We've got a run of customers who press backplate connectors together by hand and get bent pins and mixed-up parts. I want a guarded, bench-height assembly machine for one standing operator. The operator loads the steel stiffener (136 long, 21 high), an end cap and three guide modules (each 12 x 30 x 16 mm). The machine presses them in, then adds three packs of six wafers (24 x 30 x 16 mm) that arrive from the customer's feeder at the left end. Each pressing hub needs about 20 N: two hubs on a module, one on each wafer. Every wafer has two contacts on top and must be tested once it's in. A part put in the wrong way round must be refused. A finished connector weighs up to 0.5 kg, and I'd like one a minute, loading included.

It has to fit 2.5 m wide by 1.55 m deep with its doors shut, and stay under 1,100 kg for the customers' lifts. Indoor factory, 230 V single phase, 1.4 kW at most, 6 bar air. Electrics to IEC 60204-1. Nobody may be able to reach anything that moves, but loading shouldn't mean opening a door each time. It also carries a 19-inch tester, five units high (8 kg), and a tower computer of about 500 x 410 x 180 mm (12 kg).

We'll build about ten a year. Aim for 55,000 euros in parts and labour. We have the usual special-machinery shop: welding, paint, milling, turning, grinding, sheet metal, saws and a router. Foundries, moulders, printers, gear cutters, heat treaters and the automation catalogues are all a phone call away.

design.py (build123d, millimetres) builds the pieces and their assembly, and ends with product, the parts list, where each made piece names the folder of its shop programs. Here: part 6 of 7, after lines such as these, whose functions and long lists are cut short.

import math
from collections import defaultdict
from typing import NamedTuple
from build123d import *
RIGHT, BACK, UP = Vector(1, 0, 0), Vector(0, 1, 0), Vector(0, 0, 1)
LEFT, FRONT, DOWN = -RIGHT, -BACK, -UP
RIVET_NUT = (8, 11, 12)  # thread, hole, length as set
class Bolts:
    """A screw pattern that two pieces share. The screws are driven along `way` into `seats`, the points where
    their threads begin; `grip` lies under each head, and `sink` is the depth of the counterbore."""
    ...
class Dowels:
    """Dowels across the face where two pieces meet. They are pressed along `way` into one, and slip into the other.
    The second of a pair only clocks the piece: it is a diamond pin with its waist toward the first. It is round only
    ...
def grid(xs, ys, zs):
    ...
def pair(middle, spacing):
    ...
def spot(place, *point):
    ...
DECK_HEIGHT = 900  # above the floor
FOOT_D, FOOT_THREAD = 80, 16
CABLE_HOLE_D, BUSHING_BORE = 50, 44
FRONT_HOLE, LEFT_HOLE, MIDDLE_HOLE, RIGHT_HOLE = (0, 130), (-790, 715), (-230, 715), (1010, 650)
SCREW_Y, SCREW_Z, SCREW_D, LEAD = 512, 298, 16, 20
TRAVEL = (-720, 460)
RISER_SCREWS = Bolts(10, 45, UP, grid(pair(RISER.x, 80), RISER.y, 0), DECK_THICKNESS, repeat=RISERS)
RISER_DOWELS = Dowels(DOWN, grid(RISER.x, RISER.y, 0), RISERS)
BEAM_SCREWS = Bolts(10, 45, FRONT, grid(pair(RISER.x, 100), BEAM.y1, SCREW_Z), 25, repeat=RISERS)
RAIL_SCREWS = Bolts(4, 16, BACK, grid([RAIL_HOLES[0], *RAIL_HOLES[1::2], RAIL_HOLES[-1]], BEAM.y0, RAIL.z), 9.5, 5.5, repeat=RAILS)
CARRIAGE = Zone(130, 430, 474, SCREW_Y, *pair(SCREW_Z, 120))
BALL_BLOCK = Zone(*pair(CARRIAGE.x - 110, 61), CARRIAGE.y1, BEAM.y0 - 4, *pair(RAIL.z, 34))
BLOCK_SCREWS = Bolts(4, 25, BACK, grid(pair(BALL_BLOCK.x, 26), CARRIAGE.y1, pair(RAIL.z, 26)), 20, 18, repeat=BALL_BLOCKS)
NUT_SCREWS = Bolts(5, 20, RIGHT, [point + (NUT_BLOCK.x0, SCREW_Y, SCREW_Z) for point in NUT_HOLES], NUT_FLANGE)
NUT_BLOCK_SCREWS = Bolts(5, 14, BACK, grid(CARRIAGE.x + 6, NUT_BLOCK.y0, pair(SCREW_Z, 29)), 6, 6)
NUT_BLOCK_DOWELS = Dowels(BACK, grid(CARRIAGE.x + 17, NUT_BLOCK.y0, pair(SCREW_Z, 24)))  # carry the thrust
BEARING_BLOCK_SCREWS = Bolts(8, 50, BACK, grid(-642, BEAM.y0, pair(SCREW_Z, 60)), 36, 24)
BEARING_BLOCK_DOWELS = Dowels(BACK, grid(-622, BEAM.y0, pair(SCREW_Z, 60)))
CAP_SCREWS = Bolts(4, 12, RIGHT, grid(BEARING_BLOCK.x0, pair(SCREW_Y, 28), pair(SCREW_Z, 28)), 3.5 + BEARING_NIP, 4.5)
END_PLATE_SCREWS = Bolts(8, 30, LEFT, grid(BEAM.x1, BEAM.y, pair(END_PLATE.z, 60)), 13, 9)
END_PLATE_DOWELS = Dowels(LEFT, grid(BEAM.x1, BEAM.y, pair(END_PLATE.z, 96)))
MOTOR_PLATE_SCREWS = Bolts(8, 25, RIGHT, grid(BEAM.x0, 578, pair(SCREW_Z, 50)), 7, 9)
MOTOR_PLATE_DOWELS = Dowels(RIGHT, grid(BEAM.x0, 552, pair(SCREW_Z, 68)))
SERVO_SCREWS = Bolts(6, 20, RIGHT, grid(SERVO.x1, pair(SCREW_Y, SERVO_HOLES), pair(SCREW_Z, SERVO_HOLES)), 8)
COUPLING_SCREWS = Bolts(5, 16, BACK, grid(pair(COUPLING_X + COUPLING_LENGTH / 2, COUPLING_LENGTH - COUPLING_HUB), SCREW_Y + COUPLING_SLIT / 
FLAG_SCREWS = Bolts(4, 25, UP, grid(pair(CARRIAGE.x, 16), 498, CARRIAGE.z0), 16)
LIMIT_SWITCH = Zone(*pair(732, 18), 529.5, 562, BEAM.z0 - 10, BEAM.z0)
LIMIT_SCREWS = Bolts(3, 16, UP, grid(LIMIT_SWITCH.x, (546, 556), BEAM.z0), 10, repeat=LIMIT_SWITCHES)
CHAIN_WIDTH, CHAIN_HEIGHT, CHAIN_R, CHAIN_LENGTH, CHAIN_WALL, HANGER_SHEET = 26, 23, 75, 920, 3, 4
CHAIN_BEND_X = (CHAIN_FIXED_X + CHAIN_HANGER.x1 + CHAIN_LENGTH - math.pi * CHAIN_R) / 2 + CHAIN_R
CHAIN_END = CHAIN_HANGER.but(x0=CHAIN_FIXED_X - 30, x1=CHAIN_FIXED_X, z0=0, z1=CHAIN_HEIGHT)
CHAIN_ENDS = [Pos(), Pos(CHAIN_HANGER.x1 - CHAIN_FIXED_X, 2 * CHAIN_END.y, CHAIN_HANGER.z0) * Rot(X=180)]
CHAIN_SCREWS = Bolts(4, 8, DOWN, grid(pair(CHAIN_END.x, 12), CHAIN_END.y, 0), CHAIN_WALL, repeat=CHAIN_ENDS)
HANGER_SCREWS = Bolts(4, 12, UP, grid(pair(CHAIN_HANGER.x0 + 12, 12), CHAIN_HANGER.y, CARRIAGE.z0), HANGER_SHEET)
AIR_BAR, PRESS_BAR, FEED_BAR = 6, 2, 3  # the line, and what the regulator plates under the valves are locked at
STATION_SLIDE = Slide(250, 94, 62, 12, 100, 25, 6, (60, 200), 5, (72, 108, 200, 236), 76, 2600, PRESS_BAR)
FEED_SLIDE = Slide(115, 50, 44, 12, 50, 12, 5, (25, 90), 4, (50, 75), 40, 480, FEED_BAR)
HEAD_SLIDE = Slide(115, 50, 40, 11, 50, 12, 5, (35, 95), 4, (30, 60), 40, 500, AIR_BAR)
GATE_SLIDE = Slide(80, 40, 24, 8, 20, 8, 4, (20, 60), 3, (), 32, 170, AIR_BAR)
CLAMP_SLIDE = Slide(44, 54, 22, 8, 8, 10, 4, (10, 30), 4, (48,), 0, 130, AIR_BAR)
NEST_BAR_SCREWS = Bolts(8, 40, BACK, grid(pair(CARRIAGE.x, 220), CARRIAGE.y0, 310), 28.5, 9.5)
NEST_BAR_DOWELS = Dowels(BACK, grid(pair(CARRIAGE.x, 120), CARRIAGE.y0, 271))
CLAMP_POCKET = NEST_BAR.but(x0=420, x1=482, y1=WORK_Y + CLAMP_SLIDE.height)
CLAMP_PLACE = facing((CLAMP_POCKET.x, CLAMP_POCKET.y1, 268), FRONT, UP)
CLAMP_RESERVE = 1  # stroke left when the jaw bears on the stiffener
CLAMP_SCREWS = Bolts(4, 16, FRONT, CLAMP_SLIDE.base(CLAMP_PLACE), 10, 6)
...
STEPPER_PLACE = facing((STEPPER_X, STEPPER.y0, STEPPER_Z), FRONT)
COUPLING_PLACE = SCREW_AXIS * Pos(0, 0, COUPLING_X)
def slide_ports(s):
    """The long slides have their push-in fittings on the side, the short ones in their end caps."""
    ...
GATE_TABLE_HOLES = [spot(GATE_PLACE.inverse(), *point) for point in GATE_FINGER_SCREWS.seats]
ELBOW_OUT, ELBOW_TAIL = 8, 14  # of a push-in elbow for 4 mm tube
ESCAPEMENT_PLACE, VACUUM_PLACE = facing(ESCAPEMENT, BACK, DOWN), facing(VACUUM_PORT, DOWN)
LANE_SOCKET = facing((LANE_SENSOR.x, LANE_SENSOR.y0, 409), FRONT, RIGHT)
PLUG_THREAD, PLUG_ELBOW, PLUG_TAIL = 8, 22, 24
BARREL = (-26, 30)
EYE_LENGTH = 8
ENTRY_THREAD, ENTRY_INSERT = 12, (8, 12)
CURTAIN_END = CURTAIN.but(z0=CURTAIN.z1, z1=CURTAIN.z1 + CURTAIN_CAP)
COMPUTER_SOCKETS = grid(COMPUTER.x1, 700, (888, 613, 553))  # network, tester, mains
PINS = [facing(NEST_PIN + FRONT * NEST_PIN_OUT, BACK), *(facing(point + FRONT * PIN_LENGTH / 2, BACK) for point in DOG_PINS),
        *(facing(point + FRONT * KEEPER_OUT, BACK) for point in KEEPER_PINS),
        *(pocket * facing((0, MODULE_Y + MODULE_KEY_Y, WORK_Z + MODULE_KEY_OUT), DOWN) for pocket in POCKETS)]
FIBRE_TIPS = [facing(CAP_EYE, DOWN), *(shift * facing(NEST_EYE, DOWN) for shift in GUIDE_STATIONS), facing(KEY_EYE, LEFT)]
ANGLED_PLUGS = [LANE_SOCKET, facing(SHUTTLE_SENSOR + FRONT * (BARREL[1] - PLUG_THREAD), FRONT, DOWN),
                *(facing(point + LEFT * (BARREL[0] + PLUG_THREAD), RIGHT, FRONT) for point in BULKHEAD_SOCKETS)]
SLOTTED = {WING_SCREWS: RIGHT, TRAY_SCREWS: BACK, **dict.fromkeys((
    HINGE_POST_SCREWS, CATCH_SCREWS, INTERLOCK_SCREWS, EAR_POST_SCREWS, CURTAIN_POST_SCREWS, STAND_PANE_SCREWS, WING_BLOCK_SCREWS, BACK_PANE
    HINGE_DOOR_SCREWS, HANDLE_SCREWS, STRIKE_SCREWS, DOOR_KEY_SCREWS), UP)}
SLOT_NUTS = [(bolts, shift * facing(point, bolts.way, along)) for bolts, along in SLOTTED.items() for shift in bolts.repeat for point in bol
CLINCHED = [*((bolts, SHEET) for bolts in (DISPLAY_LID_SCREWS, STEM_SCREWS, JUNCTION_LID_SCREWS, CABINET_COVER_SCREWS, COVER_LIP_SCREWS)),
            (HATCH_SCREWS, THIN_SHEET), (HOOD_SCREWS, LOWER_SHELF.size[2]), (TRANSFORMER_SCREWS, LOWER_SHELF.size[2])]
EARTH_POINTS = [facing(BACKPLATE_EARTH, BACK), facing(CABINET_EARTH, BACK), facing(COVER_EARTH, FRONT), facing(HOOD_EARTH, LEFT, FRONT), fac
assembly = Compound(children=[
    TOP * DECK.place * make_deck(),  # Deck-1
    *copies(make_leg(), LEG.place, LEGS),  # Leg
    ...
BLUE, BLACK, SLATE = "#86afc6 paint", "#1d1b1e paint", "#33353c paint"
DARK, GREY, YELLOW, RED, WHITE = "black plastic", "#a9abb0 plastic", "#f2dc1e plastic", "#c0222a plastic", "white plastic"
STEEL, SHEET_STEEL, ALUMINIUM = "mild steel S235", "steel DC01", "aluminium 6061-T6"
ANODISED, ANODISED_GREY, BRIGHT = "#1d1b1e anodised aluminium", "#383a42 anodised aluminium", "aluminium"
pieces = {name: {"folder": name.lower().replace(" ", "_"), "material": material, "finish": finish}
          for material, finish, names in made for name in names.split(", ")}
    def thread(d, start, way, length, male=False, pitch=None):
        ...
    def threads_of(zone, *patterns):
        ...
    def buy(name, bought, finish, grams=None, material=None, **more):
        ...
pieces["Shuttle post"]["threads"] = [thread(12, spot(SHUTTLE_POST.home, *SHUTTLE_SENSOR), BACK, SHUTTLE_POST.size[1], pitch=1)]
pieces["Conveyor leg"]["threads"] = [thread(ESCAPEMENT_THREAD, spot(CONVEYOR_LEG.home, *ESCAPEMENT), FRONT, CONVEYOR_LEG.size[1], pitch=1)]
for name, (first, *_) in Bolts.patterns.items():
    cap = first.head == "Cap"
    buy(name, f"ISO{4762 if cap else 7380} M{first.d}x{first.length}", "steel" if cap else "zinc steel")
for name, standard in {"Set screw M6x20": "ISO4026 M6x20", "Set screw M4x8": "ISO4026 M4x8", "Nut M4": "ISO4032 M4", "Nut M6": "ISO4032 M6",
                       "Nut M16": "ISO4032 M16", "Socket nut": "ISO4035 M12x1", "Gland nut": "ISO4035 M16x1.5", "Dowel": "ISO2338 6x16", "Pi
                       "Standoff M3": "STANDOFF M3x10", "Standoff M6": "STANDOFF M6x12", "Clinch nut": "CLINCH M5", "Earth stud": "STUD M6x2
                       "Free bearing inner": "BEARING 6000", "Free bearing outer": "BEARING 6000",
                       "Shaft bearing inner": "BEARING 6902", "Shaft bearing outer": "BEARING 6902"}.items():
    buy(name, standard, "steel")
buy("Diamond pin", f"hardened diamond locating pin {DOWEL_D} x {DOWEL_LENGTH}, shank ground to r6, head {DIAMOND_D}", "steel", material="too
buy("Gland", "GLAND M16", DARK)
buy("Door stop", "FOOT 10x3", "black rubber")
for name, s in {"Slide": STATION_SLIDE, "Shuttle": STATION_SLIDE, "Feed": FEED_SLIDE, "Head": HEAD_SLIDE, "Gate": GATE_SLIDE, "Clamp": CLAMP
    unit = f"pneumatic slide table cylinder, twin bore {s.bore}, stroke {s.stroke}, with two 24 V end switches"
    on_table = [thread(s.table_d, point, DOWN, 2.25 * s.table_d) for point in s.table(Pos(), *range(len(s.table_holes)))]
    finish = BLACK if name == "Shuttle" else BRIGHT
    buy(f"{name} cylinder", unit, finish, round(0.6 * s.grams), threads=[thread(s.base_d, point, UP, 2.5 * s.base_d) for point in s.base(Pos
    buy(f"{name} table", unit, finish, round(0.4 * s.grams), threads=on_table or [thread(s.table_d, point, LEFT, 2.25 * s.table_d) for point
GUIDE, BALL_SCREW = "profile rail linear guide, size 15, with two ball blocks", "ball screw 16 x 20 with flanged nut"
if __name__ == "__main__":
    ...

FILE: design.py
    SERVO_NAME, STEPPER_NAME = "AC servo motor 230 V 750 W 2.4 N m with encoder", "stepper motor NEMA 23, 24 V 2.8 A 1.2 N m"
    HINGE_NAME, INTERLOCK_NAME = "butt hinge for 38 profile, 60 high", "tongue interlock safety switch 24 V with holding detent"
    CURTAIN_NAME, BUTTON_NAME = "safety light curtain 24 V, 800 high", "latching emergency stop switch 30 mm, 24 V, two contacts"
    TESTER_NAME, DISPLAY_NAME, BEACON_NAME = "continuity and insulation tester 230 V 100 W with plug-in adapters and an interlock input", "two-line message display 24 V 8 W", "beacon 24 V 2 W"
    buy("Guide rail", GUIDE, "blackened steel", 2100)
    buy("Ball block", GUIDE, "steel", 180, threads=threads_of(BALL_BLOCK, BLOCK_SCREWS))
    buy("Ball screw", BALL_SCREW, "chrome", 2400, threads=[thread(12, (0, 0, LOCK_THREAD[0]), UP, LOCK_THREAD[1] - LOCK_THREAD[0], True, 1)])
    buy("Ball nut", BALL_SCREW, "steel", 220)
    buy("Fixed bearing inner", "angular contact ball bearing 7001", "steel", 8)
    buy("Fixed bearing outer", "angular contact ball bearing 7001", "steel", 14)
    FLANGE_NAME = "self-aligning flange ball bearing KFL001"
    buy("Flange bearing", FLANGE_NAME, "zinc steel", 45)
    buy("Flange bearing insert", FLANGE_NAME, "steel", 25, threads=[thread(4, (SHAFT_D / 2, 0, FLANGE_SET_SCREW), RIGHT, (FLANGE_COLLAR[0] - SHAFT_D) / 2)])
    buy("Chain end", f"energy chain {CHAIN_WIDTH} x {CHAIN_HEIGHT}, radius {CHAIN_R}, {CHAIN_LENGTH} long, with its two end links", DARK, material="PA6")
    PIN_CYLINDER = f"panel-mount pneumatic pin cylinder, bore {ESCAPEMENT_BORE}, stroke {ESCAPEMENT_STROKE}, single-acting, with a long rod"
    buy("Escapement cylinder", PIN_CYLINDER, "chrome", 14, threads=[thread(ESCAPEMENT_THREAD, (0, 0, 0), DOWN, ESCAPEMENT_LENGTH, True, 1)])
    buy("Escapement rod", PIN_CYLINDER, "stainless steel", 4)
    buy("Vacuum elbow", "push-in elbow M5 for 4 mm tube", DARK, 4, threads=[thread(VACUUM_THREAD, (0, 0, 0), DOWN, 4, True)])
    PLUNGER_NAME = "ball plunger M4 x 9, 2 to 5 N"
    buy("Plunger ball", PLUNGER_NAME, "steel", material="bearing steel 100Cr6")
    buy("Ball plunger", PLUNGER_NAME, "steel", 1, threads=[thread(PLUNGER_D, (0, 0, PLUNGER_OUT), UP, PLUNGER_LENGTH, True)])
    buy("Lock nut", "bearing lock nut RN12, with locking screw and brass pad", "blackened steel", 14, threads=[thread(12, (0, 0, 0), UP, LOCK_NUT_WIDTH, pitch=1)])
    buy("Circlip", "circlip DIN471 10", "blackened steel", material="spring steel", flexible=True)
    buy("Coupling", "clamping disc coupling 50, bores 19 and 10", BRIGHT, 260,
        threads=[thread(5, spot(COUPLING_PLACE.inverse(), *point), RIGHT, thread_depth(COUPLING_SCREWS)) for point in COUPLING_SCREWS.seats])

    buy("Servo motor", SERVO_NAME, BLACK, 2100)
    buy("Servo rotor", SERVO_NAME, "steel", 800)
    buy("Stepper motor", STEPPER_NAME, BLACK, 800)
    buy("Stepper rotor", STEPPER_NAME, "steel", 250)
    for name, teeth, bore in (("Small pulley", 20, STEPPER_SHAFT), ("Large pulley", 40, SHAFT_D)):
        buy(name, f"timing pulley HTD 5M, {teeth} teeth", BRIGHT, material=ALUMINIUM, threads=[thread(4, (bore / 2 + 8, 0, PULLEY_HUB / 2), LEFT, 8)])
    buy("Toothed belt", "timing belt HTD 605-5M-9", "black rubber", 22, "rubber")
    buy("Conveyor belt", "elastic endless flat belt 88 x 2", "#d8d8d4 rubber", 280, "TPU")
    buy("Buffer", "rubber buffer 14 x 20 with M4 stud", "black rubber", 6, "rubber", threads=[thread(4, (0, 0, 0), DOWN, 6, True)])
    buy("Levelling foot", "levelling foot 80, M16", "zinc steel", 450, threads=[thread(FOOT_THREAD, (0, 0, 20), UP, 75, True)])
    buy("Slot nut", "T-slot nut M5, slot 8", "zinc steel", 9, threads=[thread(5, (0, 0, 0.5), UP, 8.5)])
    buy("Post cap", "push-in profile end cap 38", DARK, 8, "PA6")
    buy("Grommet", "push-in rubber cable grommet 50", "black rubber", 7, "rubber EPDM")
    buy("Blind grommet", "push-in rubber blanking grommet 50", "black rubber", 10, "rubber EPDM")
    buy("Pole plug", "push-in rubber blanking plug 25", "#6f93a8 rubber", 7, "rubber EPDM")
    ENTRY_NAME = "multi-cable gland M50 x 1.5, IP68, with a strain-relieving insert"
    buy("Entry gland", ENTRY_NAME, DARK, 35, threads=[thread(CABLE_HOLE_D, (0, 0, 0), DOWN, ENTRY_THREAD, True, 1.5)])
    buy("Entry grommet", ENTRY_NAME, "black rubber", 20, "rubber EPDM")
    buy("Entry nut", "gland lock nut M50 x 1.5", DARK, 10, threads=[thread(CABLE_HOLE_D, (0, 0, 0), UP, 7, pitch=1.5)])
    buy("Cover seal", "adhesive foam seal strip 12 x 3", "black rubber", 20, "foam")
    for name, pane in {"Front": FRONT_PANE, "Rear": REAR_PANE, "Right": RIGHT_PANE, "Left": LEFT_PANE, "Corner": CORNER_PANE, "Door": DOOR}.items():
        length = 2 * pane.size[2] + max(pane.size[:2]) * (2 if pane is DOOR else 1)
        buy(f"{name} gasket", f"panel gasket for a 6 pane in an 8 slot, {length / 1000:.1f} m", "#8a8c90 rubber", material="rubber EPDM")
    buy("Pane washer", "large washer ISO 7093 M5", "zinc steel", 1.5)
    buy("Door handle", "bridge handle, 132 between holes", DARK, material="PA6-GF30")
    buy("Door catch", "magnetic door catch, 30 N", DARK, 45)
    buy("Strike plate", "strike plate of a magnetic catch", "zinc steel", material=STEEL)
    buy("Rivet nut", "blind rivet nut M8, flush head", "zinc steel", 5, threads=[thread(8, (0, 0, 0), UP, RIVET_NUT[2])])
    buy("Earth lug", "tinned ring cable lug M6 with toothed lock washer", "zinc steel", 3, "copper")
    for name, size in (("Post tie", "4.8 x 200"), ("Bundle tie", "4.8 x 160"), ("Cable tie", "4.8 x 120"), ("Lead tie", "3.6 x 100")):
        buy(name, f"cable tie {size}", WHITE, 1, "PA6")
    buy("Tie mount", "adhesive cable tie mount with tie", WHITE, 2, "PA6")
    buy("Small tie mount", "narrow adhesive cable tie mount with tie", WHITE, 1, "PA6")
    buy("Hinge leaf", HINGE_NAME, BLACK, 70)
    buy("Door leaf", HINGE_NAME, BLACK, 60)
    buy("Interlock", INTERLOCK_NAME, RED, 130)
    buy("Door key", INTERLOCK_NAME, "blackened steel", 30)
    buy("Curtain bar", CURTAIN_NAME, "#f7ea22 paint", 1100)
    buy("Curtain cap", CURTAIN_NAME, DARK, 30, threads=threads_of(CURTAIN_END, CURTAIN_CAP_SCREWS))
    buy("Button body", BUTTON_NAME, "chrome", 110, threads=[thread(30, (0, 0, 1), DOWN, 46, True, 1.5)])
    buy("Stop button", BUTTON_NAME, "#8e1510 plastic", 40)
    buy("Button nut", "mounting nut M30 x 1.5", "zinc steel", 18, threads=[thread(30, (0, 0, 0), UP, 6, pitch=1.5)])
    buy("Legend plate", "legend plate 30 mm", "#c0222a paint", 7)
    buy("Axis sensor", "flat inductive proximity sensor 24 V, range 4", "#d8b030 plastic", 15)
    buy("Part sensor", "miniature fibre optic sensor 24 V", SLATE, 12)
    buy("Fibre amplifier", "fibre optic amplifier 24 V", GREY, 60)
    SPOT_NAME = f"miniature photoelectric sensor M4, 24 V, with background suppression, adjustable from {CAP_CUT_OFF} to {TRACK_CUT_OFF}"
    for name, bought in (("Spot sensor", SPOT_NAME), ("Fibre tip", "reflective optical fibre tip M4"),
                         ("Finger sensor", "side-view photoelectric sensor M4, 24 V, range 50")):
        buy(name, bought, "chrome", 3, threads=[thread(4, (0, 0, 0), DOWN, EYE_LENGTH, True)])
    PROBE_NAME = f"test probe with sprung plunger, stroke {PROBE_STROKE}, 1.5 N, in its collared receptacle"
    buy("Test probe", PROBE_NAME, "brass", material="brass C360")
    buy("Probe plunger", PROBE_NAME, "brass", material="brass C360")
    for name, size, d in (("Shoulder screw", f"{PIVOT_D} x {PIVOT_LENGTH}", PIVOT_THREAD), ("Jaw pin", f"{JAW_PIN_D} x {JAW_PIN_LENGTH}", JAW_PIN_THREAD)):
        buy(name, f"shoulder screw ISO 7379, {size}", "steel", material="alloy steel 42CrMo4", threads=[thread(d, (0, 0, 0), DOWN, SHOULDER_THREAD[d], True)])
    buy("Lane sensor", "photoelectric sensor 24 V", DARK, 30, threads=[thread(12, (LANE_SENSOR.home * LANE_SOCKET).position, FRONT, PLUG_THREAD, True, 1)])
    buy("Feed sensor", "laser sensor 24 V", DARK, 40)
    buy("Feed sensor head", "laser sensor 24 V", "steel", 20)
    buy("Shuttle sensor", "photoelectric sensor M12, 24 V, with its background suppressed beyond 220", "chrome", 30, threads=[thread(12, (0, 0, BARREL[0]), UP, BARREL[1] - BARREL[0], True, 1)])
    buy("Panel socket", "M12 bulkhead connector", "chrome", 30, threads=pieces["Shuttle sensor"]["threads"])
    buy("Angled plug", "angled M12 cable plug", YELLOW, 15, threads=[thread(12, (0, 0, 0), UP, PLUG_THREAD, pitch=1)])
    buy("Probe plug", "probe connector, 12 ways", DARK, 8, threads=threads_of(PROBE_PLUG, PROBE_PLUG_SCREWS))
    buy("Computer", "industrial tower computer 230 V 250 W, with tapped feet", "#2c303a plastic", 12000, threads=threads_of(COMPUTER, COMPUTER_SCREWS))
    buy("Computer plug", "moulded cable plug", DARK, 20)
    buy("Keyboard", "industrial keyboard 5 V", DARK, 900, threads=threads_of(KEYBOARD, KEYBOARD_SCREWS))
    buy("Tester", TESTER_NAME, BLACK, 8000, threads=threads_of(TESTER, LEFT_EAR_SCREWS, RIGHT_EAR_SCREWS))
    buy("Test adapter", TESTER_NAME, GREY, 250)
    buy("Test plug", "D-sub cable plug, 15 ways", "chrome", 35)
    buy("Data plug", "D-sub cable plug, 25 ways", GREY, 40)
    buy("Message display", DISPLAY_NAME, DARK, 900, threads=threads_of(DISPLAY, DISPLAY_SCREWS))
    buy("Display window", DISPLAY_NAME, "#0f4a4c plastic", 30)
    buy("Beacon base", BEACON_NAME, GREY, 110, threads=[thread(4, BEACON_SET_SCREW, FRONT, 8)])
    buy("Beacon lens", BEACON_NAME, "#e08a14 plastic", 70)
    buy("Valve manifold", "manifold of solenoid valves 24 V 1 W: monitored inlet valve, one 3/2, nine 5/3 with six regulator plates, "
                          "ejector with vacuum sensor, exhaust throttles and silencers", "#54565c paint", 3400)
    buy("Check valve", "double pilot-operated check valve for 4 mm tube", GREY, 45)
    buy("Air unit", "lockable filter regulator with soft start and two monitored 24 V dump valves", "#54565c paint", 900)
    buy("Air receiver", "stainless air receiver 1 l, 10 bar, with bracket", "stainless steel", 1400)
    buy("Transformer", "isolating transformer 230 V 630 VA", SLATE, 9000)
    buy("Servo drive", "servo drive 230 V 750 W, 15 A peak, with safe torque off and a separate control supply", DARK, 1600)
    buy("Stepper drive", "stepper drive 24 V 4 A, with safe torque off", DARK, 280)
    buy("Safety relay", "two-channel safety relay 24 V, with feedback loop and contact extension", YELLOW, 400)
    buy("Controller", "programmable controller 24 V, 48 inputs, 32 outputs, 2 axes", GREY, 1800)
    buy("Contactor", "contactor 230 V 16 A, 24 V coil, with mirror contact", GREY, 350)
    buy("Power supply", "power supply 230 V to 24 V 10 A", "zinc steel", 900)
    buy("Terminal strip", "terminal strip with earth bar, 17 ways, 24 A", GREY, 300)
    buy("Breaker", "two-pole circuit breaker 230 V 16 A", WHITE, 240)
    buy("Branch breaker", "two-pole circuit breaker 230 V 4 A, curve D", WHITE, 240)
    buy("Fuse block", "fuse terminal block 24 V, with fuses of 4, 3, 2 and 1 A", GREY, 120)
    buy("Start box", "control station with two push switches 24 V and a gland", GREY, 260)
    STOP_NAME = "emergency stop station 24 V, latching, two contacts, with a gland"
    buy("Stop box", STOP_NAME, YELLOW, 170)
    buy("Stop knob", STOP_NAME, RED, 20)
    buy("Main switch handle", "lockable main switch 230 V 25 A", RED, 60, threads=[thread(22, (0, 0, 0), DOWN, 14, True, 1.5)])
    buy("Main switch", "lockable main switch 230 V 25 A", GREY, 160, threads=[thread(22, (0, 0, -SHEET), DOWN, 14, pitch=1.5)])
    buy("Stiffener", "connector stiffener", "#55565a steel", 20, "stainless steel 304", prop=True)
    for name, finish in (("Connector end cap", GREY), ("Guide module", GREY), ("Wafer pack", DARK)):
        buy(name, f"{name.lower()} (workpiece)", finish, material="PBT-GF30", prop=True)

    # ------------------------------------------------------------ Bodies and joins
    def named(*items):
        """Copies from lists of names and patterns: 'Beam' is Beam-1, and 'Leg-2..4' is three legs."""
        names = []
        for item in items:
            if not isinstance(item, str):
                names += item.copies if isinstance(item, (Bolts, Dowels)) else item
                continue
            for entry in item.split(", "):
                piece, _, numbers = entry.partition("-")
                low, _, high = (numbers or "1").partition("..")
                names += [f"{piece}-{k}" for k in range(int(low), int(high or low) + 1)]
        return names

    def slot_nuts(*patterns):
        return [f"Slot nut-{k}" for k, (bolts, _) in enumerate(SLOT_NUTS, 1) if bolts in patterns]

    PROBE_NUMBERS = range(1, len(PROBES) + 1)
    DOOR_FITTINGS = (HINGE_DOOR_SCREWS, HANDLE_SCREWS, STRIKE_SCREWS, DOOR_KEY_SCREWS)
    POSTS = ("Key post-1", "Tool post-1", "Tool post-2")
    KEY_UNIT = named("Key plate, Key block, Key strip, Fibre amplifier, Fibre tip-5", KEY_BLOCK_SCREWS, KEY_PLATE_SCREWS, KEY_STRIP_SCREWS, AMPLIFIER_SCREWS)
    bodies = {
        "frame": ["Deck-1"],
        "carriage": named("Carriage, Ball block-1..4, Ball nut, Nut block, Limit flag, Chain hanger, Chain end-2, Nest bar, Clamp cylinder, Jaw pin-1, Stiffener, Pin-1, Pin-4..6",
                          BLOCK_SCREWS, NUT_SCREWS, NUT_BLOCK_SCREWS, NUT_BLOCK_DOWELS, FLAG_SCREWS, HANGER_SCREWS, CHAIN_SCREWS.of(1),
                          NEST_BAR_SCREWS, NEST_BAR_DOWELS, CLAMP_SCREWS),
        "screw": named("Ball screw, Fixed bearing inner-1..2, Bearing spacer, Lock nut, Free bearing inner, Circlip, Coupling, Servo rotor", COUPLING_SCREWS),
        "clamp": named("Clamp table, Jaw pin-2"),
        "jaw": named("Clamp jaw"),
        "station 1": named("Slide table-1, Cap plate, Cap nest, Pin-7, Ball plunger-1, Plunger ball-1, Spot sensor-5, Fibre tip-1, Connector end cap",
                           CAP_PLATE_SCREWS, CAP_PLATE_DOWELS, CAP_NEST_SCREWS, CAP_NEST_DOWELS),
        **{f"station {k + 2}": named(f"Slide table-{k + 2}, {post}, Tool arm-{k + 1}, Module nest-{k + 1}, Pin-{k + 8}",
                                     f"Ball plunger-{k + 2}, Plunger ball-{k + 2}, Fibre tip-{k + 2}, Guide module-{k + 1}",
                                     TOOL_POST_SCREWS.of(k), TOOL_ARM_SCREWS.of(k), MODULE_NEST_SCREWS.of(k),
                                     TOOL_POST_DOWELS.of(k), TOOL_ARM_DOWELS.of(k), MODULE_NEST_DOWELS.of(k), [] if k else KEY_UNIT)
           for k, post in enumerate(POSTS)},
        "drive roller": named("Drive shaft, Roller-1, Set screw M6x20-1, Large pulley, Set screw M4x8-2, Shaft bearing inner-1..2, Flange bearing insert, Set screw M4x8-4"),
        "idler roller": named("Idler shaft, Roller-2, Set screw M6x20-2, Shaft bearing inner-3..4"),
        "stepper rotor": named("Stepper rotor, Small pulley, Set screw M4x8-1"),
        "escapement": named("Escapement rod"),
        "feed": named("Feed table, Feed plate, Feed arm, Dog bar, Dog plate, Shoulder screw-1..2, Pin-2..3, Feed sensor, Feed sensor head, Small label-4, Small tie mount-1..3",
                      FEED_PLATE_SCREWS, FEED_ARM_SCREWS, DOG_BAR_SCREWS, DOG_PLATE_SCREWS, FEED_SENSOR_SCREWS),
        "dog 1": ["Feed dog-1"],
        "dog 2": ["Feed dog-2"],
        "shuttle": named("Shuttle table, Shuttle plate, Shuttle post, Shuttle nest, Vacuum elbow, Shuttle sensor, Angled plug-2, Small label-5..6, Wafer pack-1",
                         SHUTTLE_PLATE_SCREWS, SHUTTLE_POST_SCREWS, SHUTTLE_NEST_SCREWS, SHUTTLE_PLATE_DOWELS, SHUTTLE_POST_DOWELS, SHUTTLE_NEST_DOWELS),
        "gate": named("Gate table, Gate finger", GATE_FINGER_SCREWS),
        "head": named("Head table, Head plate, Probe block, Seating punch, Probe plug, Test probe-1..12", HEAD_PLATE_SCREWS, PROBE_BLOCK_SCREWS, PUNCH_SCREWS, PROBE_PLUG_SCREWS),
        **{f"plunger {k}": [f"Probe plunger-{k}"] for k in PROBE_NUMBERS},
        "door": named("Door stile-1..2, Door rail-1..2, Door, Door gasket, Door leaf-1..2, Door handle, Door stop-1..2, Strike plate, Door key",
                      DOOR_RAIL_LEFT, DOOR_RAIL_RIGHT, *DOOR_FITTINGS, slot_nuts(*DOOR_FITTINGS)),
        "stop button": ["Stop button-1"],
        **{f"stop knob {k}": [f"Stop knob-{k}"] for k in (1, 2)},
    }

    def joined(kind, *pairs):
        return [[a, b, kind] for firsts, seconds in pairs for a in named(firsts) for b in named(seconds)]

    def each(kind, firsts, seconds):
        return [[a, b, kind] for a, b in zip(named(firsts), named(seconds))]

    def pressed(*pairs):
        """Each repeat of a dowel pattern in its own copy."""
        return [[dowel, holder, "press"] for dowels, holders in pairs for k, holder in enumerate(named(holders)) for dowel in dowels.of(k)]

    joins = [
        # MIG fillet welds; the deck and the shelf are stitched
        *joined("weld", ("Front tube", "Leg-1, Middle leg, Leg-4, Cross tube-1..3, Deck"), ("Rear tube", "Leg-2..3, Leg-5, Cross tube-1..3, Deck"),
                ("Cross tube-4", "Leg-1..2"), ("Cross tube-5", "Middle leg, Leg-3"), ("Cross tube-6", "Leg-4..5"),
                ("Stretcher-1", "Leg-3, Leg-5"), ("Stretcher-2", "Leg-1, Middle leg, Lower shelf"), ("Stretcher-3", "Leg-2..3, Lower shelf"),
                ("Pole", "Pole foot, Pole head, Pole strip"), ("Console side-1..2", "Console body, Console lug-1..2, Console bar"), ("Transformer hood", "Hood end-1..2")),
        *each("weld", "Leg plate-1..6", "Middle leg, Leg-1..5"),
        *pressed((NUT_BLOCK_DOWELS, "Nut block"), (NEST_BAR_DOWELS, "Carriage"), (SLIDE_DOWELS, "Slide stand-1..4"), (TOOL_POST_DOWELS, POSTS), (TOOL_ARM_DOWELS, POSTS),
                 (MODULE_NEST_DOWELS, "Tool arm-1..3"), (CAP_PLATE_DOWELS, "Cap plate"), (CAP_NEST_DOWELS, "Cap plate"), (SHUTTLE_SLIDE_DOWELS, "Shuttle riser"),
                 (SHUTTLE_PLATE_DOWELS, "Shuttle plate"), (SHUTTLE_POST_DOWELS, "Shuttle plate"), (SHUTTLE_NEST_DOWELS, "Shuttle post"), (GATE_ARM_DOWELS, "Gate arm")),
        *joined("press", (named(RISER_DOWELS, STATION_PLATE_DOWELS, CONVEYOR_DECK_DOWELS, SHUTTLE_RISER_DOWELS, GATE_UPRIGHT_DOWELS), "Deck"),
                (named(BEARING_BLOCK_DOWELS, MOTOR_PLATE_DOWELS, END_PLATE_DOWELS), "Beam"), (STAND_DOWELS, "Station plate"), (CONVEYOR_LEG_DOWELS, "Conveyor rear"),
                ("Pin-1, Pin-4..6", "Nest bar"), ("Pin-2..3", "Dog plate"),
                ("Fixed bearing inner-1..2, Free bearing inner", "Ball screw"),
                ("Shaft bearing inner-1..2", "Drive shaft"), ("Shaft bearing inner-3..4", "Idler shaft"),
                ("Standoff M3-1..4, Grommet-6", "Junction box"), ("Standoff M6-1..4", "Cabinet"),
                ("Clinch nut-1..6", "Display box"), ("Clinch nut-7..10", "Junction box"), ("Clinch nut-11..16", "Cabinet"),
                ("Clinch nut-17..18", "Console body"), ("Earth stud-1", "Backplate"), ("Earth stud-2", "Cabinet"),
                ("Earth stud-3", "Cabinet cover"), ("Earth stud-4, Clinch nut-19..20", "Transformer hood"), ("Clinch nut-21..28", "Lower shelf"),
                ("Grommet-1..5", "Deck"), ("Grommet-7", "Display box"), ("Blind grommet", "Hood end-1"), ("Pole plug", "Pole")),
        *each("press", "Pin-7..10", "Cap nest, Module nest-1..3"),
        *each("press", "Post cap-1..5", "Tester post-1..2, Footed post-2, Corner post, Stub rail"),
        # Plugs are pushed in and kept by their own latches or jack screws
        *joined("press", ("Computer plug-1..3", "Computer"), ("Data plug", "Tester"), ("Test plug-1", "Test adapter-1"), ("Test plug-2", "Test adapter-2")),
        *joined("crimp", ("Rivet nut-1, Rivet nut-3", "Rear tube"), ("Rivet nut-2, Rivet nut-4", "Stretcher-1")),  # set blind; the bulge is not drawn
        *joined("clamp", ("Coupling", "Ball screw, Servo rotor")),
        *joined("tie", ("Post tie-1..3", "Cable post")),
        *joined("snap", ("Circlip", "Ball screw")),
        *joined("glue", ("Station label-1..5, Tie mount-1..4", "Deck"), ("Computer label", "Computer"), ("Side sign", "Corner pane"),
                ("Station label-6", "Tester"), ("Tie mount-5", "Beam"), ("Tie mount-6", "Gate upright"), ("Small tie mount-1..2", "Feed arm"),
                ("Small tie mount-3", "Feed sensor"), ("Cover seal", "Cabinet cover"), ("Test probe-1..12", "Probe block")),
        *each("glue", "Small label-1..8", "Display lid, Tester, Front tube, Feed arm, Shuttle post, Shuttle plate, Feed bracket, Feed bracket"),
        *each("glue", "Door stop-1..2", "Door rail-1..2"),
        *each("rests", "Scrap bin, Stiffener, Connector end cap, Guide module-1..3, Wafer pack-1",
              "Lower shelf, Nest bar, Cap nest, Module nest-1..3, Shuttle nest"),
    ]

    # ------------------------------------------------------------ Joints and drives
    def world(point):
        return Vector(point) + UP * DECK_HEIGHT

    def joint(name, kind, moves, at, axis, on="frame", **more):
        return {"name": name, "type": kind, "on": on, "moves": moves, "at": world(at), "axis": axis, **more}

    # joint, body, slide, its place, its way, its two copies, mm a second
    AIR_AXES = [
        *((f"slide {k + 1}", f"station {k + 1}", STATION_SLIDE, place, BACK, f"Slide cylinder-{k + 1}, Slide table-{k + 1}", 300) for k, place in enumerate(SLIDE_PLACES)),
        ("wafer shuttle", "shuttle", STATION_SLIDE, SHUTTLE_PLACE, BACK, "Shuttle cylinder, Shuttle table", 300),
        ("wafer feed", "feed", FEED_SLIDE, FEED_PLACE, RIGHT, "Feed cylinder, Feed table", 100),  # throttled, so that a pack coasts 2 at most
        ("wafer gate", "gate", GATE_SLIDE, GATE_PLACE, LEFT, "Gate cylinder, Gate table", 200),
        ("wafer head", "head", HEAD_SLIDE, HEAD_PLACE, DOWN, "Head cylinder, Head table", 200),
    ]
    CLAMP_LIFT = CLAMP_SLIDE.stroke - CLAMP_RESERVE

    joints = [
        joint("transfer", "slide", "carriage", (CARRIAGE.x, SCREW_Y, SCREW_Z), RIGHT, range=TRAVEL),
        joint("screw", "hinge", "screw", SERVO_PLACE.position, RIGHT),
        joint("nest clamp", "slide", "clamp", CLAMP_PLACE.position, UP, on="carriage", range=[0, CLAMP_LIFT]),
        joint("jaw", "hinge", "jaw", JAW_PIVOT, FRONT, on="carriage", range=[0, math.degrees(math.atan2(CLAMP_LIFT, JAW_PIN.X - JAW_PIVOT.X))]),
        # A slide has its whole stroke with the nest out of its lane; on the work it stalls sooner.
        *(joint(name, "slide", body, place.position, way, range=[0, s.stroke], **({"after": {"transfer": WAFER_X - PART_X[1]}} if "station" in body else {}))
          for name, body, s, place, way, _, _ in AIR_AXES),
        joint("wafer escapement", "slide", "escapement", ESCAPEMENT, FRONT, range=[0, ESCAPEMENT_STROKE]),
        *(joint(f"probe {k}", "slide", f"plunger {k}", point, UP, on="head", range=[0, PROBE_STROKE], holds_by="load") for k, point in enumerate(PROBES, 1)),
        *(joint(f"dog {k}", "hinge", f"dog {k}", pivot, FRONT, on="feed", range=[0, DOG_SWING]) for k, pivot in enumerate(DOG_PIVOTS, 1)),
        joint("conveyor", "hinge", "drive roller", (ROLLER_X[0], BELT_BED.y, ROLLER_Z), BACK),
        joint("idler", "hinge", "idler roller", (ROLLER_X[1], BELT_BED.y, ROLLER_Z), BACK),
        joint("stepper", "hinge", "stepper rotor", STEPPER_PLACE.position, BACK),
        joint("door", "hinge", "door", HINGE_AXIS, UP, range=[DOOR_WIDE, DOOR_SHUT], holds_by="hand"),  # shut, the magnetic catch holds it
        joint("stop button", "slide", "stop button", BUTTON_PLACE.position, DOWN.rotate(Axis.X, CONSOLE_SLOPE),
              range=[0, BUTTON_STROKE], holds_by=named("Stop button, Button body")),
        *(joint(f"stop knob {k}", "slide", f"stop knob {k}", (box * STOP_KNOB).position, -Plane(box * STOP_KNOB).z_dir,
                range=[0, BUTTON_STROKE], holds_by=named(f"Stop knob-{k}, Stop box-{k}")) for k, box in enumerate(STOP_BOXES, 1)),
    ]
    stops = [{"joint": name, "at": at, "between": named(between)} for name, at, between in (
        ("transfer", TRAVEL[0], "Carriage, Buffer-1"), ("transfer", TRAVEL[1], "Carriage, Buffer-2"),
        ("nest clamp", 0, "Clamp jaw, Stiffener"), ("nest clamp", CLAMP_LIFT, "Clamp cylinder, Clamp table"),
        *((name, at, unit) for name, _, s, _, _, unit, _ in AIR_AXES for at in (0, s.stroke)),
        *((f"dog {k}", at, f"Feed dog-{k}, Pin-{k + 1}") for k in (1, 2) for at in (0, DOG_SWING)),
        *(("wafer escapement", at, "Escapement cylinder, Escapement rod") for at in (0, ESCAPEMENT_STROKE)),
        *((f"probe {k}", at, f"Probe plunger-{k}, Test probe-{k}") for k in PROBE_NUMBERS for at in (0, PROBE_STROKE)),
        ("door", DOOR_SHUT, "Door stop, Front rail"), ("door", DOOR_WIDE, "Door leaf, Hinge leaf"),
        *((f"stop knob {k}", at, f"Stop knob-{k}, Stop box-{k}") for k in (1, 2) for at in (0, BUTTON_STROKE)),
        ("stop button", 0, "Stop button, Button body"), ("stop button", BUTTON_STROKE, "Stop button, Button body"))]
    loops = [{"between": ["jaw", "clamp"], "type": "slot", "at": world(JAW_PIN + FRONT * JAW_PIN_LENGTH / 2), "axis": FRONT, "along": RIGHT}]
    couples = [
        {"follows": "screw", "drive": "transfer", "ratio": -360 / LEAD, "between": named("Ball screw, Ball nut"), "unit": True},
        {"follows": "idler", "drive": "conveyor", "between": named("Roller-2, Roller-1"), "belt": "Conveyor belt-1"},
        {"follows": "stepper", "drive": "conveyor", "between": named("Small pulley, Large pulley"), "belt": "Toothed belt-1"},
    ]

    def push(s):
        return round(2 * math.pi / 4 * s.bore ** 2 * s.bar / 10)

    def air_drive(name, s, unit, speed, share=1.0):
        newtons = round(push(s) * share)
        return {"joint": name, "by": named(unit), "rated": newtons, "peak": newtons, "speed": speed}

    SERVO_TORQUE, SCREW_EFFICIENCY = 2.4, 0.9
    thrust = round(2000 * math.pi * SERVO_TORQUE / LEAD * SCREW_EFFICIENCY)
    RETURN_SPRING = 3  # newtons, in the pin cylinder
    pinch = round(math.pi / 4 * ESCAPEMENT_BORE ** 2 * AIR_BAR / 10) - RETURN_SPRING
    drives = [
        {"joint": "transfer", "by": named("Servo motor, Servo rotor"), "rated": thrust, "peak": 3 * thrust, "speed": 250},
        {"joint": "conveyor", "by": named("Stepper motor, Stepper rotor"), "rated": 1.7, "peak": 2.2, "speed": 180},
        air_drive("nest clamp", CLAMP_SLIDE, "Clamp cylinder, Clamp table", 100, 0.75),  # it clamps on the rod side
        *(air_drive(name, s, unit, speed) for name, _, s, _, _, unit, speed in AIR_AXES),
        {"joint": "wafer escapement", "by": named("Escapement cylinder, Escapement rod"), "rated": pinch, "peak": pinch, "speed": 100},
    ]

    # ------------------------------------------------------------ Cables and air lines
    def lead(d, colour, *stops, sweep=0):
        """A cable along a row of corners, each rounded over `sweep` at most; a name among them changes the body."""
        body, corners = "frame", []
        for stop in stops:
            if isinstance(stop, str):
                body = stop
            else:
                corners.append((body, world(stop)))
        runs = [b[1] - a[1] for a, b in zip(corners, corners[1:])]
        through = [[*corners[0], runs[0].normalized()]]
        for k, ((body, corner), before, after) in enumerate(zip(corners[1:], runs, runs[1:])):
            cut = min(max(sweep, 4 * d), before.length * (0.48 if k else 0.9), after.length * (0.48 if k < len(runs) - 2 else 0.9))
            sides = ((before, -1), (after, 1)) if before.cross(after).length else ((before, 0),)
            through += [[body, corner + way.normalized() * side * cut, way.normalized()] for way, side in sides]
        return {"d": d, "finish": f"{colour} rubber", "through": through + [[*corners[-1], runs[-1].normalized()]]}

    def drop(place, dx, dy, top, bottom):
        """Two corners, above and below a hole in the deck."""
        return (place[0] + dx, place[1] + dy, top), (place[0] + dx, place[1] + dy, bottom)

    def into_cabinet(start, entry, ex, ez, depth):
        """From under a point of the deck along its underside, in at one of the cabinet's entries and down onto the device there."""
        x, z = CABINET_ENTRIES[entry].X + ex, CABINET_ENTRIES[entry].Z + ez
        return (*start, z), (x, start[1], z), (x, BACKPLATE.y1 + depth, z), (x, BACKPLATE.y1 + depth, CONTROLLER.z1)

    def to_cabinet(place, dx, dy, top, *entry):
        """Down through a hole in the deck, and on into the cabinet."""
        start = (place[0] + dx, place[1] + dy)
        return (*start, top), *into_cabinet(start, *entry)

    def to_relays(start, y, ex, ez, depth):
        """From a gland at the deck's edge to the safety relay (ex < 0) or the curtain's relay."""
        return start, (start.X, start.Y, CABINET_ENTRIES[2].Z + ez), *into_cabinet((start.X, y), 2, ex, ez, depth)

    def through_tie(tie, dy, dz, reach=30):
        return [spot(tie, x, dy, dz) for x in (-reach, 0, reach)]

    def in_chain(end, dy, dz):
        """A point in the fixed (end = 0) or moving end link of the energy chain, and one outside it."""
        return [spot(CHAIN_ENDS[end], x, CHAIN_END.y + dy, CHAIN_END.z + dz) for x in (CHAIN_END.x1, CHAIN_END.x0 - 28)]

    def in_bundle(k, x):
        """The k-th of twelve station leads, from x along the tie mounts to its socket on the sensor board."""
        lay = Vector(*(4.5 * math.cos(math.radians(30 * k + 120 * n)) for n in range(3)))
        socket = spot(BOARD_PLACE, *INPUT_SOCKETS[k], 9)
        path = [(x, BUNDLE_Y, BUNDLE_Z), (160, BUNDLE_Y, BUNDLE_Z), (110, 110, 22), *drop(FRONT_HOLE, 10, 0, 24, JUNCTION_ENTRY.Z),
                (JUNCTION_ENTRY.X, FRONT_HOLE[1], JUNCTION_ENTRY.Z), (JUNCTION_ENTRY.X, 15, JUNCTION_ENTRY.Z)]
        return *(Vector(point) + lay for point in path), socket + FRONT * 35, socket

    def jumper(d, colour, a, b, lift=0, *over):
        """Panel wiring between the terminal faces of two devices."""
        y = max(device.y1 for device in (a, b, *over)) + 42
        return lead(d, colour, (a.x, a.y1 + 8, a.z + lift), (a.x, y, a.z + lift), (b.x, y, b.z + lift), (b.x, b.y1 + 8, b.z + lift))

    def port(s, place, k):
        return spot(place, *(slide_ports(s)[k] + (BACK * 10 if s is STATION_SLIDE else LEFT * 3)))

    def air_lines(k):
        """The tubes from the lower (k = 0) or upper ports of the nine slides' valves."""
        z = PORT_Z[k]

        def valve(name, y):
            return (VALVE_X[name], CHECK_VALVE.y0 if name in ("clamp", "head") else PORT_Y, z), (VALVE_X[name], y, z)

        feed, gate, head = port(FEED_SLIDE, FEED_PLACE, k), port(GATE_SLIDE, GATE_PLACE, k), port(HEAD_SLIDE, HEAD_PLACE, k)
        shuttle, clamp = port(STATION_SLIDE, SHUTTLE_PLACE, k), port(CLAMP_SLIDE, CLAMP_PLACE, k)
        stations = [port(STATION_SLIDE, place, k) for place in SLIDE_PLACES]
        (fixed, _), (moving, out) = in_chain(0, 12 * k - 6, 0), in_chain(1, 6 - 12 * k, 0)
        return [
            lead(4, "black", *valve("feed", feed.Y), (-595, feed.Y, feed.Z), feed),
            lead(4, "black", *valve("shuttle", 440), (-480, 440, z), (-480, shuttle.Y, shuttle.Z), shuttle),
            lead(4, "#c4c4c4", *valve("gate", 447), (-77 + 6 * k, 447, z), (-77 + 6 * k, GATE_UPRIGHT.y + 2, z), *through_tie(GATE_TIE, -2, BUNDLE_Z - 3 + 6 * k),
                 (-50 + 6 * k, gate.Y, gate.Z), gate, sweep=30),
            *(lead(4, "black", *valve(f"slide {n + 1}", 454 + 7 * n), (p.X, 454 + 7 * n, z), (p.X, 380, z + 10), (p.X, p.Y, z + 10), p) for n, p in enumerate(stations)),
            lead(4, "black", *valve("clamp", fixed.Y), fixed),
            lead(4, "black", "carriage", moving, out, (out.X, out.Y, 216), (out.X, clamp.Y, 235), (clamp.X, clamp.Y, 240), clamp),
            lead(4, "white", *valve("head", 624 + 5 * k), (VALVE_X["head"], 624 + 5 * k, 505), (head.X, head.Y, 535), head),
        ]

    def station_leads(n):
        x, y, z = STATION_X[n], SLIDE_PLACES[n].position.Y, SLIDE_PLACES[n].position.Z
        upper, lower = z + STATION_SLIDE.width / 2 - 1, z - STATION_SLIDE.width / 2 + 1
        return [
            lead(3, "white", (x - 28, y, upper), (x - 28, y - 20, upper), LEAD_RUNS[n] + UP * (z - 10), LEAD_TIES[n], LEAD_RUNS[n] + UP * 70, *in_bundle(3 * n, x - 6), sweep=24),
            lead(3, "white", (x - 28, y, lower), (x - 28, y - 14, lower), (x + 4, y - 14, lower), (x + 4, y - 14, 70), (x - 52, y - 16, 70),
                 (x - 52, y - 19, lower), (x + 4, y - 22, lower), (x + 4, y - 14, 60), *in_bundle(3 * n + 1, x - 8), sweep=27),
            lead(3, "black", (x + 5, PART_SENSOR.y, PART_SENSOR.z0), *grid(x - 5, (PART_SENSOR.y, STAND.y0), STAND.z1 + 3),  # on the slide's body, beside the key block's path
                 (x + 16, STAND.y0 - 14, STAND.z1 + 3), *in_bundle(3 * n + 2, x + 16)),
        ]

    def fibre(n):
        """From under a station's nest to the sensor on its stand, with a loop for the stroke."""
        tip, x, y = spot(FIBRE_TIPS[n], 0, 0, EYE_LENGTH), STATION_X[n] + 3, PART_SENSOR.y
        return lead(2, "black", f"station {n + 1}", tip, (tip.X, tip.Y, 229), (TABLE_X[n] + 10, tip.Y, 229),
                    "frame", (x - 25, 385, 240), (x - 14, y + 14, 286), (x, y, 286), (x, y, PART_SENSOR.z1), sweep=20)

    def earth(k, *path):
        return lead(4, "#7fb030", spot(EARTH_POINTS[k], -LUG_LENGTH, 0, 3), spot(EARTH_POINTS[k], -40, 0, 3), *path)

    # Rails
    #   230 V, 16 A: inlet, main switch, breaker, terminal strip with earth bar; from there the power supply, through a 4 A breaker
    #     the transformer (computer and tester, 2.7 A), and through two contactors in series the servo drive (5 A, 15 A peak at the motor).
    #     Deck, cabinet, its cover, backplate and transformer hood each have an earth wire.
    #   24 V, 10 A: power supply and fuse block to controller (3 A), both safety relays with curtain, contactor coils and dump
    #     valves (2 A), the servo drive's control and encoder supply (1 A) and, through both contactors, stepper drive (4 A).
    #     The controller feeds valves (0.5 A), sensor board (0.4 A, with its own 1 A fuse), other sensors, display and beacon.
    #   Air: shop hose, receiver, filter and regulator (6 bar), two dump valves, manifold with its inlet valve; two 4 mm tubes to each
    #     slide, one to the escapement, and one from the ejector to the shuttle's nest.
    # Servo and encoder: servo drive, 10 and 7 mm cables. Stepper: stepper drive, 7 mm. No axis has a brake; check valves hold jaw and head.
    # Station switches and part sensors: 3 mm leads to the sensor board, thence 8 mm to the controller. Other sensors: controller inputs.
    # Test probes: one twisted pair to each wafer, for continuity along it and insulation from its neighbours.
    # Three stop buttons, door interlock and reset button: the first safety relay. It takes the torque off both drives (two channels),
    #   opens both contactors, both dump valves and the tester's interlock, and resets only when contactors and valves report off.
    # Curtain bars: the second safety relay, whose contacts lie in series with the first one's in the safe-torque lines and in the
    #   tester's interlock. It also shuts the manifold's monitored inlet valve and cuts the supply of the valve outputs.
    #   Mains, encoder and line air stay on while parts are loaded.
    # Start button: controller, by way of the first relay's terminals.
    TEST_LEADS = grid(LEAD_CHANNEL.x0, pair(LEAD_CHANNEL.y, 11), LEAD_CHANNEL.z)  # where the jackets end and the cores run on
    cables = [
        lead(10, "black", SERVO_SOCKETS[1] + BACK * 14, SERVO_SOCKETS[1] + BACK * 156, *to_cabinet(LEFT_HOLE, -8, -7, 260, 0, -8, 0, 80)),
        lead(7, "black", SERVO_SOCKETS[0] + BACK * 14, SERVO_SOCKETS[0] + BACK * 140, *to_cabinet(LEFT_HOLE, 7, -10, 215, 0, 6, 13, 120)),
        lead(7, "black", (STEPPER_X, STEPPER.y1, STEPPER_Z), (STEPPER_X, 200, STEPPER_Z), (-620, 470, 34), (-792, 500, 34), *to_cabinet(LEFT_HOLE, -2, -17, 34, 1, 10, -8, 45)),
        lead(5, "black", DUMP_COILS.place.position, (DUMP_COILS.x, DUMP_COILS.y, -215), (-850, DUMP_COILS.y, -215), *into_cabinet((-850, 790), 2, -14, 10, 30)),
        lead(4, "black", (VALVE_X["inlet"], MANIFOLD.y1, MANIFOLD.z1 + 38), (VALVE_X["inlet"], MANIFOLD.y1, 95), *to_cabinet(LEFT_HOLE, 16, 0, 95, 2, 5, 16, 30)),
        lead(10, "#e6cf2a", (RECEIVER.x1 + RECEIVER_BOSS, RECEIVER.y, RECEIVER.z), (115, RECEIVER.y, RECEIVER.z), (105, 170, -190), (45, 150, -180), (-30, 150, -228),
             (-200, 200, -400), (-200, 960, -400), (-200, 960, 5 - DECK_HEIGHT), (-200, CABINET.y1, 5 - DECK_HEIGHT)),  # shop air
        lead(8, "#2858b0", AIR_IN, AIR_IN + RIGHT * 40, (AIR_IN.X + 40, AIR_IN.Y, RECEIVER.z), (AIR_IN.X + 40, RECEIVER.y, RECEIVER.z),
             (RECEIVER.x0 - RECEIVER_BOSS, RECEIVER.y, RECEIVER.z)),
        lead(8, "#2858b0", AIR_OUT, AIR_OUT + LEFT * 40, (AIR_OUT.X - 40, LEFT_HOLE[1] + 10, -125), *drop(LEFT_HOLE, -8, 10, -125, 108), MANIFOLD_INLET + UP * 78, MANIFOLD_INLET + UP * 12),
        lead(8, "black", (MANIFOLD.x1, MANIFOLD.y, 20), (-315, MANIFOLD.y, 20), (-285, 727, 42), *to_cabinet(MIDDLE_HOLE, 8, 12, 42, 3, -10, -10, 35)),
        *air_lines(0), *air_lines(1),
        lead(4, "black", *grid(VALVE_X["escapement"], (PORT_Y, 655), PORT_Z[0]), *grid(-588, (635, 490), PORT_Z[0]), (ESCAPEMENT.X, 455, PORT_Z[0]),
             (ESCAPEMENT.X, ESCAPEMENT.Y + ELBOW_OUT, PORT_Z[0]), spot(ESCAPEMENT_PLACE, ELBOW_TAIL, 0, ELBOW_OUT)),
        lead(4, "black", *grid(VALVE_X["vacuum"], (PORT_Y, 660), PORT_Z[1]), *grid(-568, (640, 430), PORT_Z[1]), (-205, 430, PORT_Z[1]), (-205, 367, 60),
             "shuttle", *(spot(VACUUM_PLACE, x, 0, ELBOW_OUT) for x in (85, ELBOW_TAIL)), sweep=30),
        lead(20, "black", in_chain(0, 0, 0)[0], (CHAIN_BEND_X, CHAIN_END.y, CHAIN_END.z),
             "carriage", (CHAIN_BEND_X, CHAIN_END.y, CHAIN_END.z + 2 * CHAIN_R), in_chain(1, 0, 0)[0], sweep=CHAIN_R),
        lead(3, "black", "carriage", *in_chain(1, 0, 4), (316, CHAIN_END.y, 218), (316, 450, 240), (CLAMP_POCKET.x, 450, 250), (CLAMP_POCKET.x, 450, CLAMP_PLACE.position.Z)),
        lead(3, "black", *in_chain(0, 0, 4), (60, 536, 30), (-160, 570, 30), (-160, 705, 30), *to_cabinet(MIDDLE_HOLE, 16, 2, 30, 3, -12, 12, 70)),
        *(fibre(n) for n in range(4)),
        lead(2, "black", "station 2", KEY_EYE + LEFT * EYE_LENGTH, KEY_EYE + LEFT * 17, (FIBRE_AMPLIFIER.x + 28, 190, KEY_EYE.Z),
             (FIBRE_AMPLIFIER.x, 158, KEY_EYE.Z), (FIBRE_AMPLIFIER.x, FIBRE_AMPLIFIER.y1, KEY_EYE.Z)),
        *(cable for n in range(4) for cable in station_leads(n)),
        lead(8, "#8a8c90", spot(BOARD_PLACE, *OUTPUT_SOCKET, 9), spot(BOARD_PLACE, *OUTPUT_SOCKET, 70), JUNCTION_ENTRY + (0, -80, -13), (JUNCTION_ENTRY.X, 400, -153),
             (400, 400, -153), (400, 960, -153), (400, 960, CONTROLLER.z1)),
        lead(8, "black", "station 1", CAP_SENSOR + LEFT * 8, CAP_SENSOR + LEFT * 48, (100, 280, 190), "frame", (100, 205, 190), (100, 175, 335), SLEEVE_RUN + UP * 335,
             SLEEVE_RUN + UP * 45, (70, 150, 45), *to_cabinet(FRONT_HOLE, -2, -8, 45, 3, 6, 4, 20)),  # in a spiral sleeve
        lead(4, "#77787c", "station 2", (FIBRE_AMPLIFIER.x, FIBRE_AMPLIFIER.y0, 252), (FIBRE_AMPLIFIER.x, 70, 252), (287, 60, 225),
             "frame", (287, 125, 45), (287, 42, 22), (255, 42, 6),  # a bight between the stands is slack for the stroke
             (160, 42, 6), (90, 100, 30), *to_cabinet(FRONT_HOLE, 6, -15, 30, 3, 14, 8, 85), sweep=25),
        *(lead(3, "black", (x, LIMIT_SWITCH.y1, LIMIT_SWITCH.z), (x, 629, LIMIT_SWITCH.z), (place[0] + dx, 631, 90), *to_cabinet(place, dx, dy, 60, 4, ex, -14, 30))
          for x, place, dx, dy, ex in ((732, RIGHT_HOLE, -10, 14, -8), (-380, MIDDLE_HOLE, 16, -6, -4), (-440, MIDDLE_HOLE, 13, -11, 0))),
        *(lead(2, "black", *(spot(shift, *point) for point in ((FINGER_POST.x, 432, 339), (FINGER_POST.x, 444, 339), (351, 444, 356), (351, 450, 381), (300, 626, 381), (300, 624, 345), (300, 610, 40))),
               (690, 604, 40), (730, 650, 40), *to_cabinet(RIGHT_HOLE, -14, 3 * k - 8, 30, 4, 4 + 3 * k, -14, 30)) for k, shift in enumerate(GUIDE_STATIONS)),
        *(lead(2, "black", (x, TRACK_Y, QUEUE_HOOD.z1 + 8), (x, TRACK_Y, QUEUE_HOOD.z1 + 17), (x, 414, QUEUE_HOOD.z1 + 10), (x, 414, 40), (-776, 480, 45),
               *to_cabinet(LEFT_HOLE, 14 - 3 * k, 10 + 2 * k, 45, 3, 3 * k, -16, 30)) for k, x in enumerate(QUEUE_X)),
        lead(2, "black", PICK_UP_EYE + BACK * EYE_LENGTH, (PICK_UP_EYE.X, 392, PICK_UP_EYE.Z), (PICK_UP_EYE.X, 420, 40), (-776, 484, 45), *to_cabinet(LEFT_HOLE, 2, 18, 45, 3, -3, -16, 30)),
        lead(6, "#e6cf2a", spot(LANE_SOCKET, PLUG_TAIL, 0, PLUG_ELBOW - 1), (665, 501, 409), *through_tie(BEAM_TIE, 0, BUNDLE_Z, 45), (815, 660, 385), (860, 690, 40),
             *to_cabinet(RIGHT_HOLE, 0, 8, 40, 4, 12, 0, 60), sweep=35),
        lead(5, "#e6cf2a", "shuttle", spot(ANGLED_PLUGS[1], PLUG_TAIL, 0, PLUG_ELBOW - 1), (WAFER_X, 207, 199), (-220, 207, 199), "frame", (-220, 255, 20), (-80, 200, 12),
             *to_cabinet(FRONT_HOLE, 0, 16, 36, 3, 14, -2, 70)),
        lead(4, "#b0b0b4", (FEED_BRACKET.x0, 207, 255), (-590, 200, 255), (-600, 195, 222), (-665, 195, 222), (-665, 200, 262), (-590, 208, 245), (-588, 215, 30), (-590, 480, 30), (-780, 520, 26),
             *to_cabinet(LEFT_HOLE, -17, 2, 26, 3, -16, 0, 50), sweep=25),
        lead(3, "#b0b0b4", "feed", (FEED_SENSOR.x0, FEED_SENSOR.y, 408), (FEED_ARM.x0 - SMALL_TIE_Z, FEED_SENSOR.y, 408),
             *through_tie(SMALL_TIE_MOUNTS[0], 0, SMALL_TIE_Z, -22), (-545, 215, 308), "frame", (-590, 205, 270), (-583, 212, 36),
             (-584, 486, 36), (-775, 526, 32), *to_cabinet(LEFT_HOLE, 14, -7, 32, 3, -15, 6, 50)),
        lead(4, "#c4c4c4", (GATE_PLACE.position.X, 304, 334), (-120, 306, 334), (-56, 306, 334), *through_tie(GATE_TIE, 3, BUNDLE_Z, -30), (-76, 270, 24),
             *to_cabinet(FRONT_HOLE, -8, 14, 24, 3, 10, 14, 95), sweep=25),
        lead(4, "black", (SHUTTLE_PLATE.x1, 170, 158), (-215, 170, 158), (-215, 170, 28), (-100, 170, 28), *to_cabinet(FRONT_HOLE, -4, 6, 28, 3, 4, 17, 95)),
        lead(4, "white", (-344, 374, 400), (-344, 362, 420), (-348, 362, 525), (-410, 630, 515), (-410, 630, 130), (-235, 631, 130), *to_cabinet(MIDDLE_HOLE, 4, -16, 100, 3, -8, 15, 95), sweep=25),

        lead(8, "#e6cf2a", (-28, -42, INTERLOCK.z0), INTERLOCK_RUN + UP * 890, *INTERLOCK_TIES, INTERLOCK_RUN + UP * 50, (-100, -20, 25), (-159, -10, 44), spot(ANGLED_PLUGS[2], PLUG_TAIL, 0, PLUG_ELBOW - 1)),
        lead(6, "#e6cf2a", (CURTAIN.x, 0, 111), (CURTAIN.x, 45, 111), (-20, 10, 70), (-100, -10, 45), (-159, 0, 70), spot(ANGLED_PLUGS[3], PLUG_TAIL, 0, PLUG_ELBOW - 1), sweep=30),
        *(lead(6, "black", point + LEFT * BARREL[1], point + LEFT * 60, (point.X - 60, 130 - 9 * k, point.Z), *to_cabinet(FRONT_HOLE, -13, -9 * k, point.Z, 2, -12 + 22 * k, -10, 50))
          for k, point in enumerate(BULKHEAD_SOCKETS)),
        lead(6, "#e6cf2a", (GUARD_RIGHT - CURTAIN.x, 0, 111), (GUARD_RIGHT - CURTAIN.x, 70, 111), (1150, 130, 6), (1150, 620, 6), (1070, 645, 32), *to_cabinet(RIGHT_HOLE, 10, -5, 32, 2, 12, 8, 70)),
        lead(6, "black", spot(BUTTON_PLACE, 0, 0, -45), CONSOLE_GLAND + UP * 60, CONSOLE_GLAND + DOWN * 70, *into_cabinet((CONSOLE.x, 400), 2, -6, 0, 87)),
        lead(6, "black", *to_relays(START_GLAND, 720, -5, -14, 72)),
        lead(6, "black", *to_relays(STOP_GLAND, 730, -14, -1, 72)),
        lead(6, "black", *to_relays(spot(STOP_BOXES[1], *STOP_GLAND), 775, -5, 9, 100)),
        lead(4, "black", (0, TESTER.y1, 470), (0, 810, 470), (0, 810, 190), *to_cabinet(MIDDLE_HOLE, -8, 10, 190, 2, -4, 17, 45)),  # the tester's interlock

        lead(5, "black", COMPUTER_SOCKETS[0] + RIGHT * 36, (-235, 700, 888), (-195, 700, 560), (-275, 700, 440), *to_cabinet(MIDDLE_HOLE, -4, -14, 300, 4, -12, 8, 80), sweep=150),
        lead(6, "#55565a", COMPUTER_SOCKETS[1] + RIGHT * 36, (-245, 700, 613), (-230, 690, 470), (-285, 700, 400), (-200, 730, 300), (-80, 720, 330), (-62, 690, 585), (-70, 638, 585),
             (-66, DATA_PLUG.y, DATA_PLUG.z1), sweep=60),
        *(lead(8, "black", *start, *drop(MIDDLE_HOLE, dx, dy, 200, HOOD_ENTRY.Z), (HOOD.x + dx, MIDDLE_HOLE[1] + dy, HOOD_ENTRY.Z), (HOOD.x + dx, TRANSFORMER.y, HOOD_ENTRY.Z),
               (HOOD.x + dx, TRANSFORMER.y, TRANSFORMER.z1), sweep=50)
          for start, dx, dy in (((COMPUTER_SOCKETS[2] + RIGHT * 36, (-240, 700, 553), (-245, 700, 460), (-310, 700, 420)), -12, -4),
                                (((-20, TESTER.y1, 470), (-20, 820, 470), (-20, 820, 200)), 0, 2))),
        lead(8, "black", (HOOD.x + 12, TRANSFORMER.y, TRANSFORMER.z1), (HOOD.x + 12, TRANSFORMER.y, HOOD_ENTRY.Z), (HOOD.x + 12, 780, HOOD_ENTRY.Z), (-8, 780, -152), (-8, 1085, -152),
             (BRANCH_BREAKER.x, 1085, BRANCH_BREAKER.z + 20), (BRANCH_BREAKER.x, BRANCH_BREAKER.y1 + 8, BRANCH_BREAKER.z + 20)),
        lead(4, "black", (-430, KEYBOARD.y0, KEYBOARD.z), (-430, 860, KEYBOARD.z), (-400, 860, 560), (-400, COMPUTER.y1, 560)),
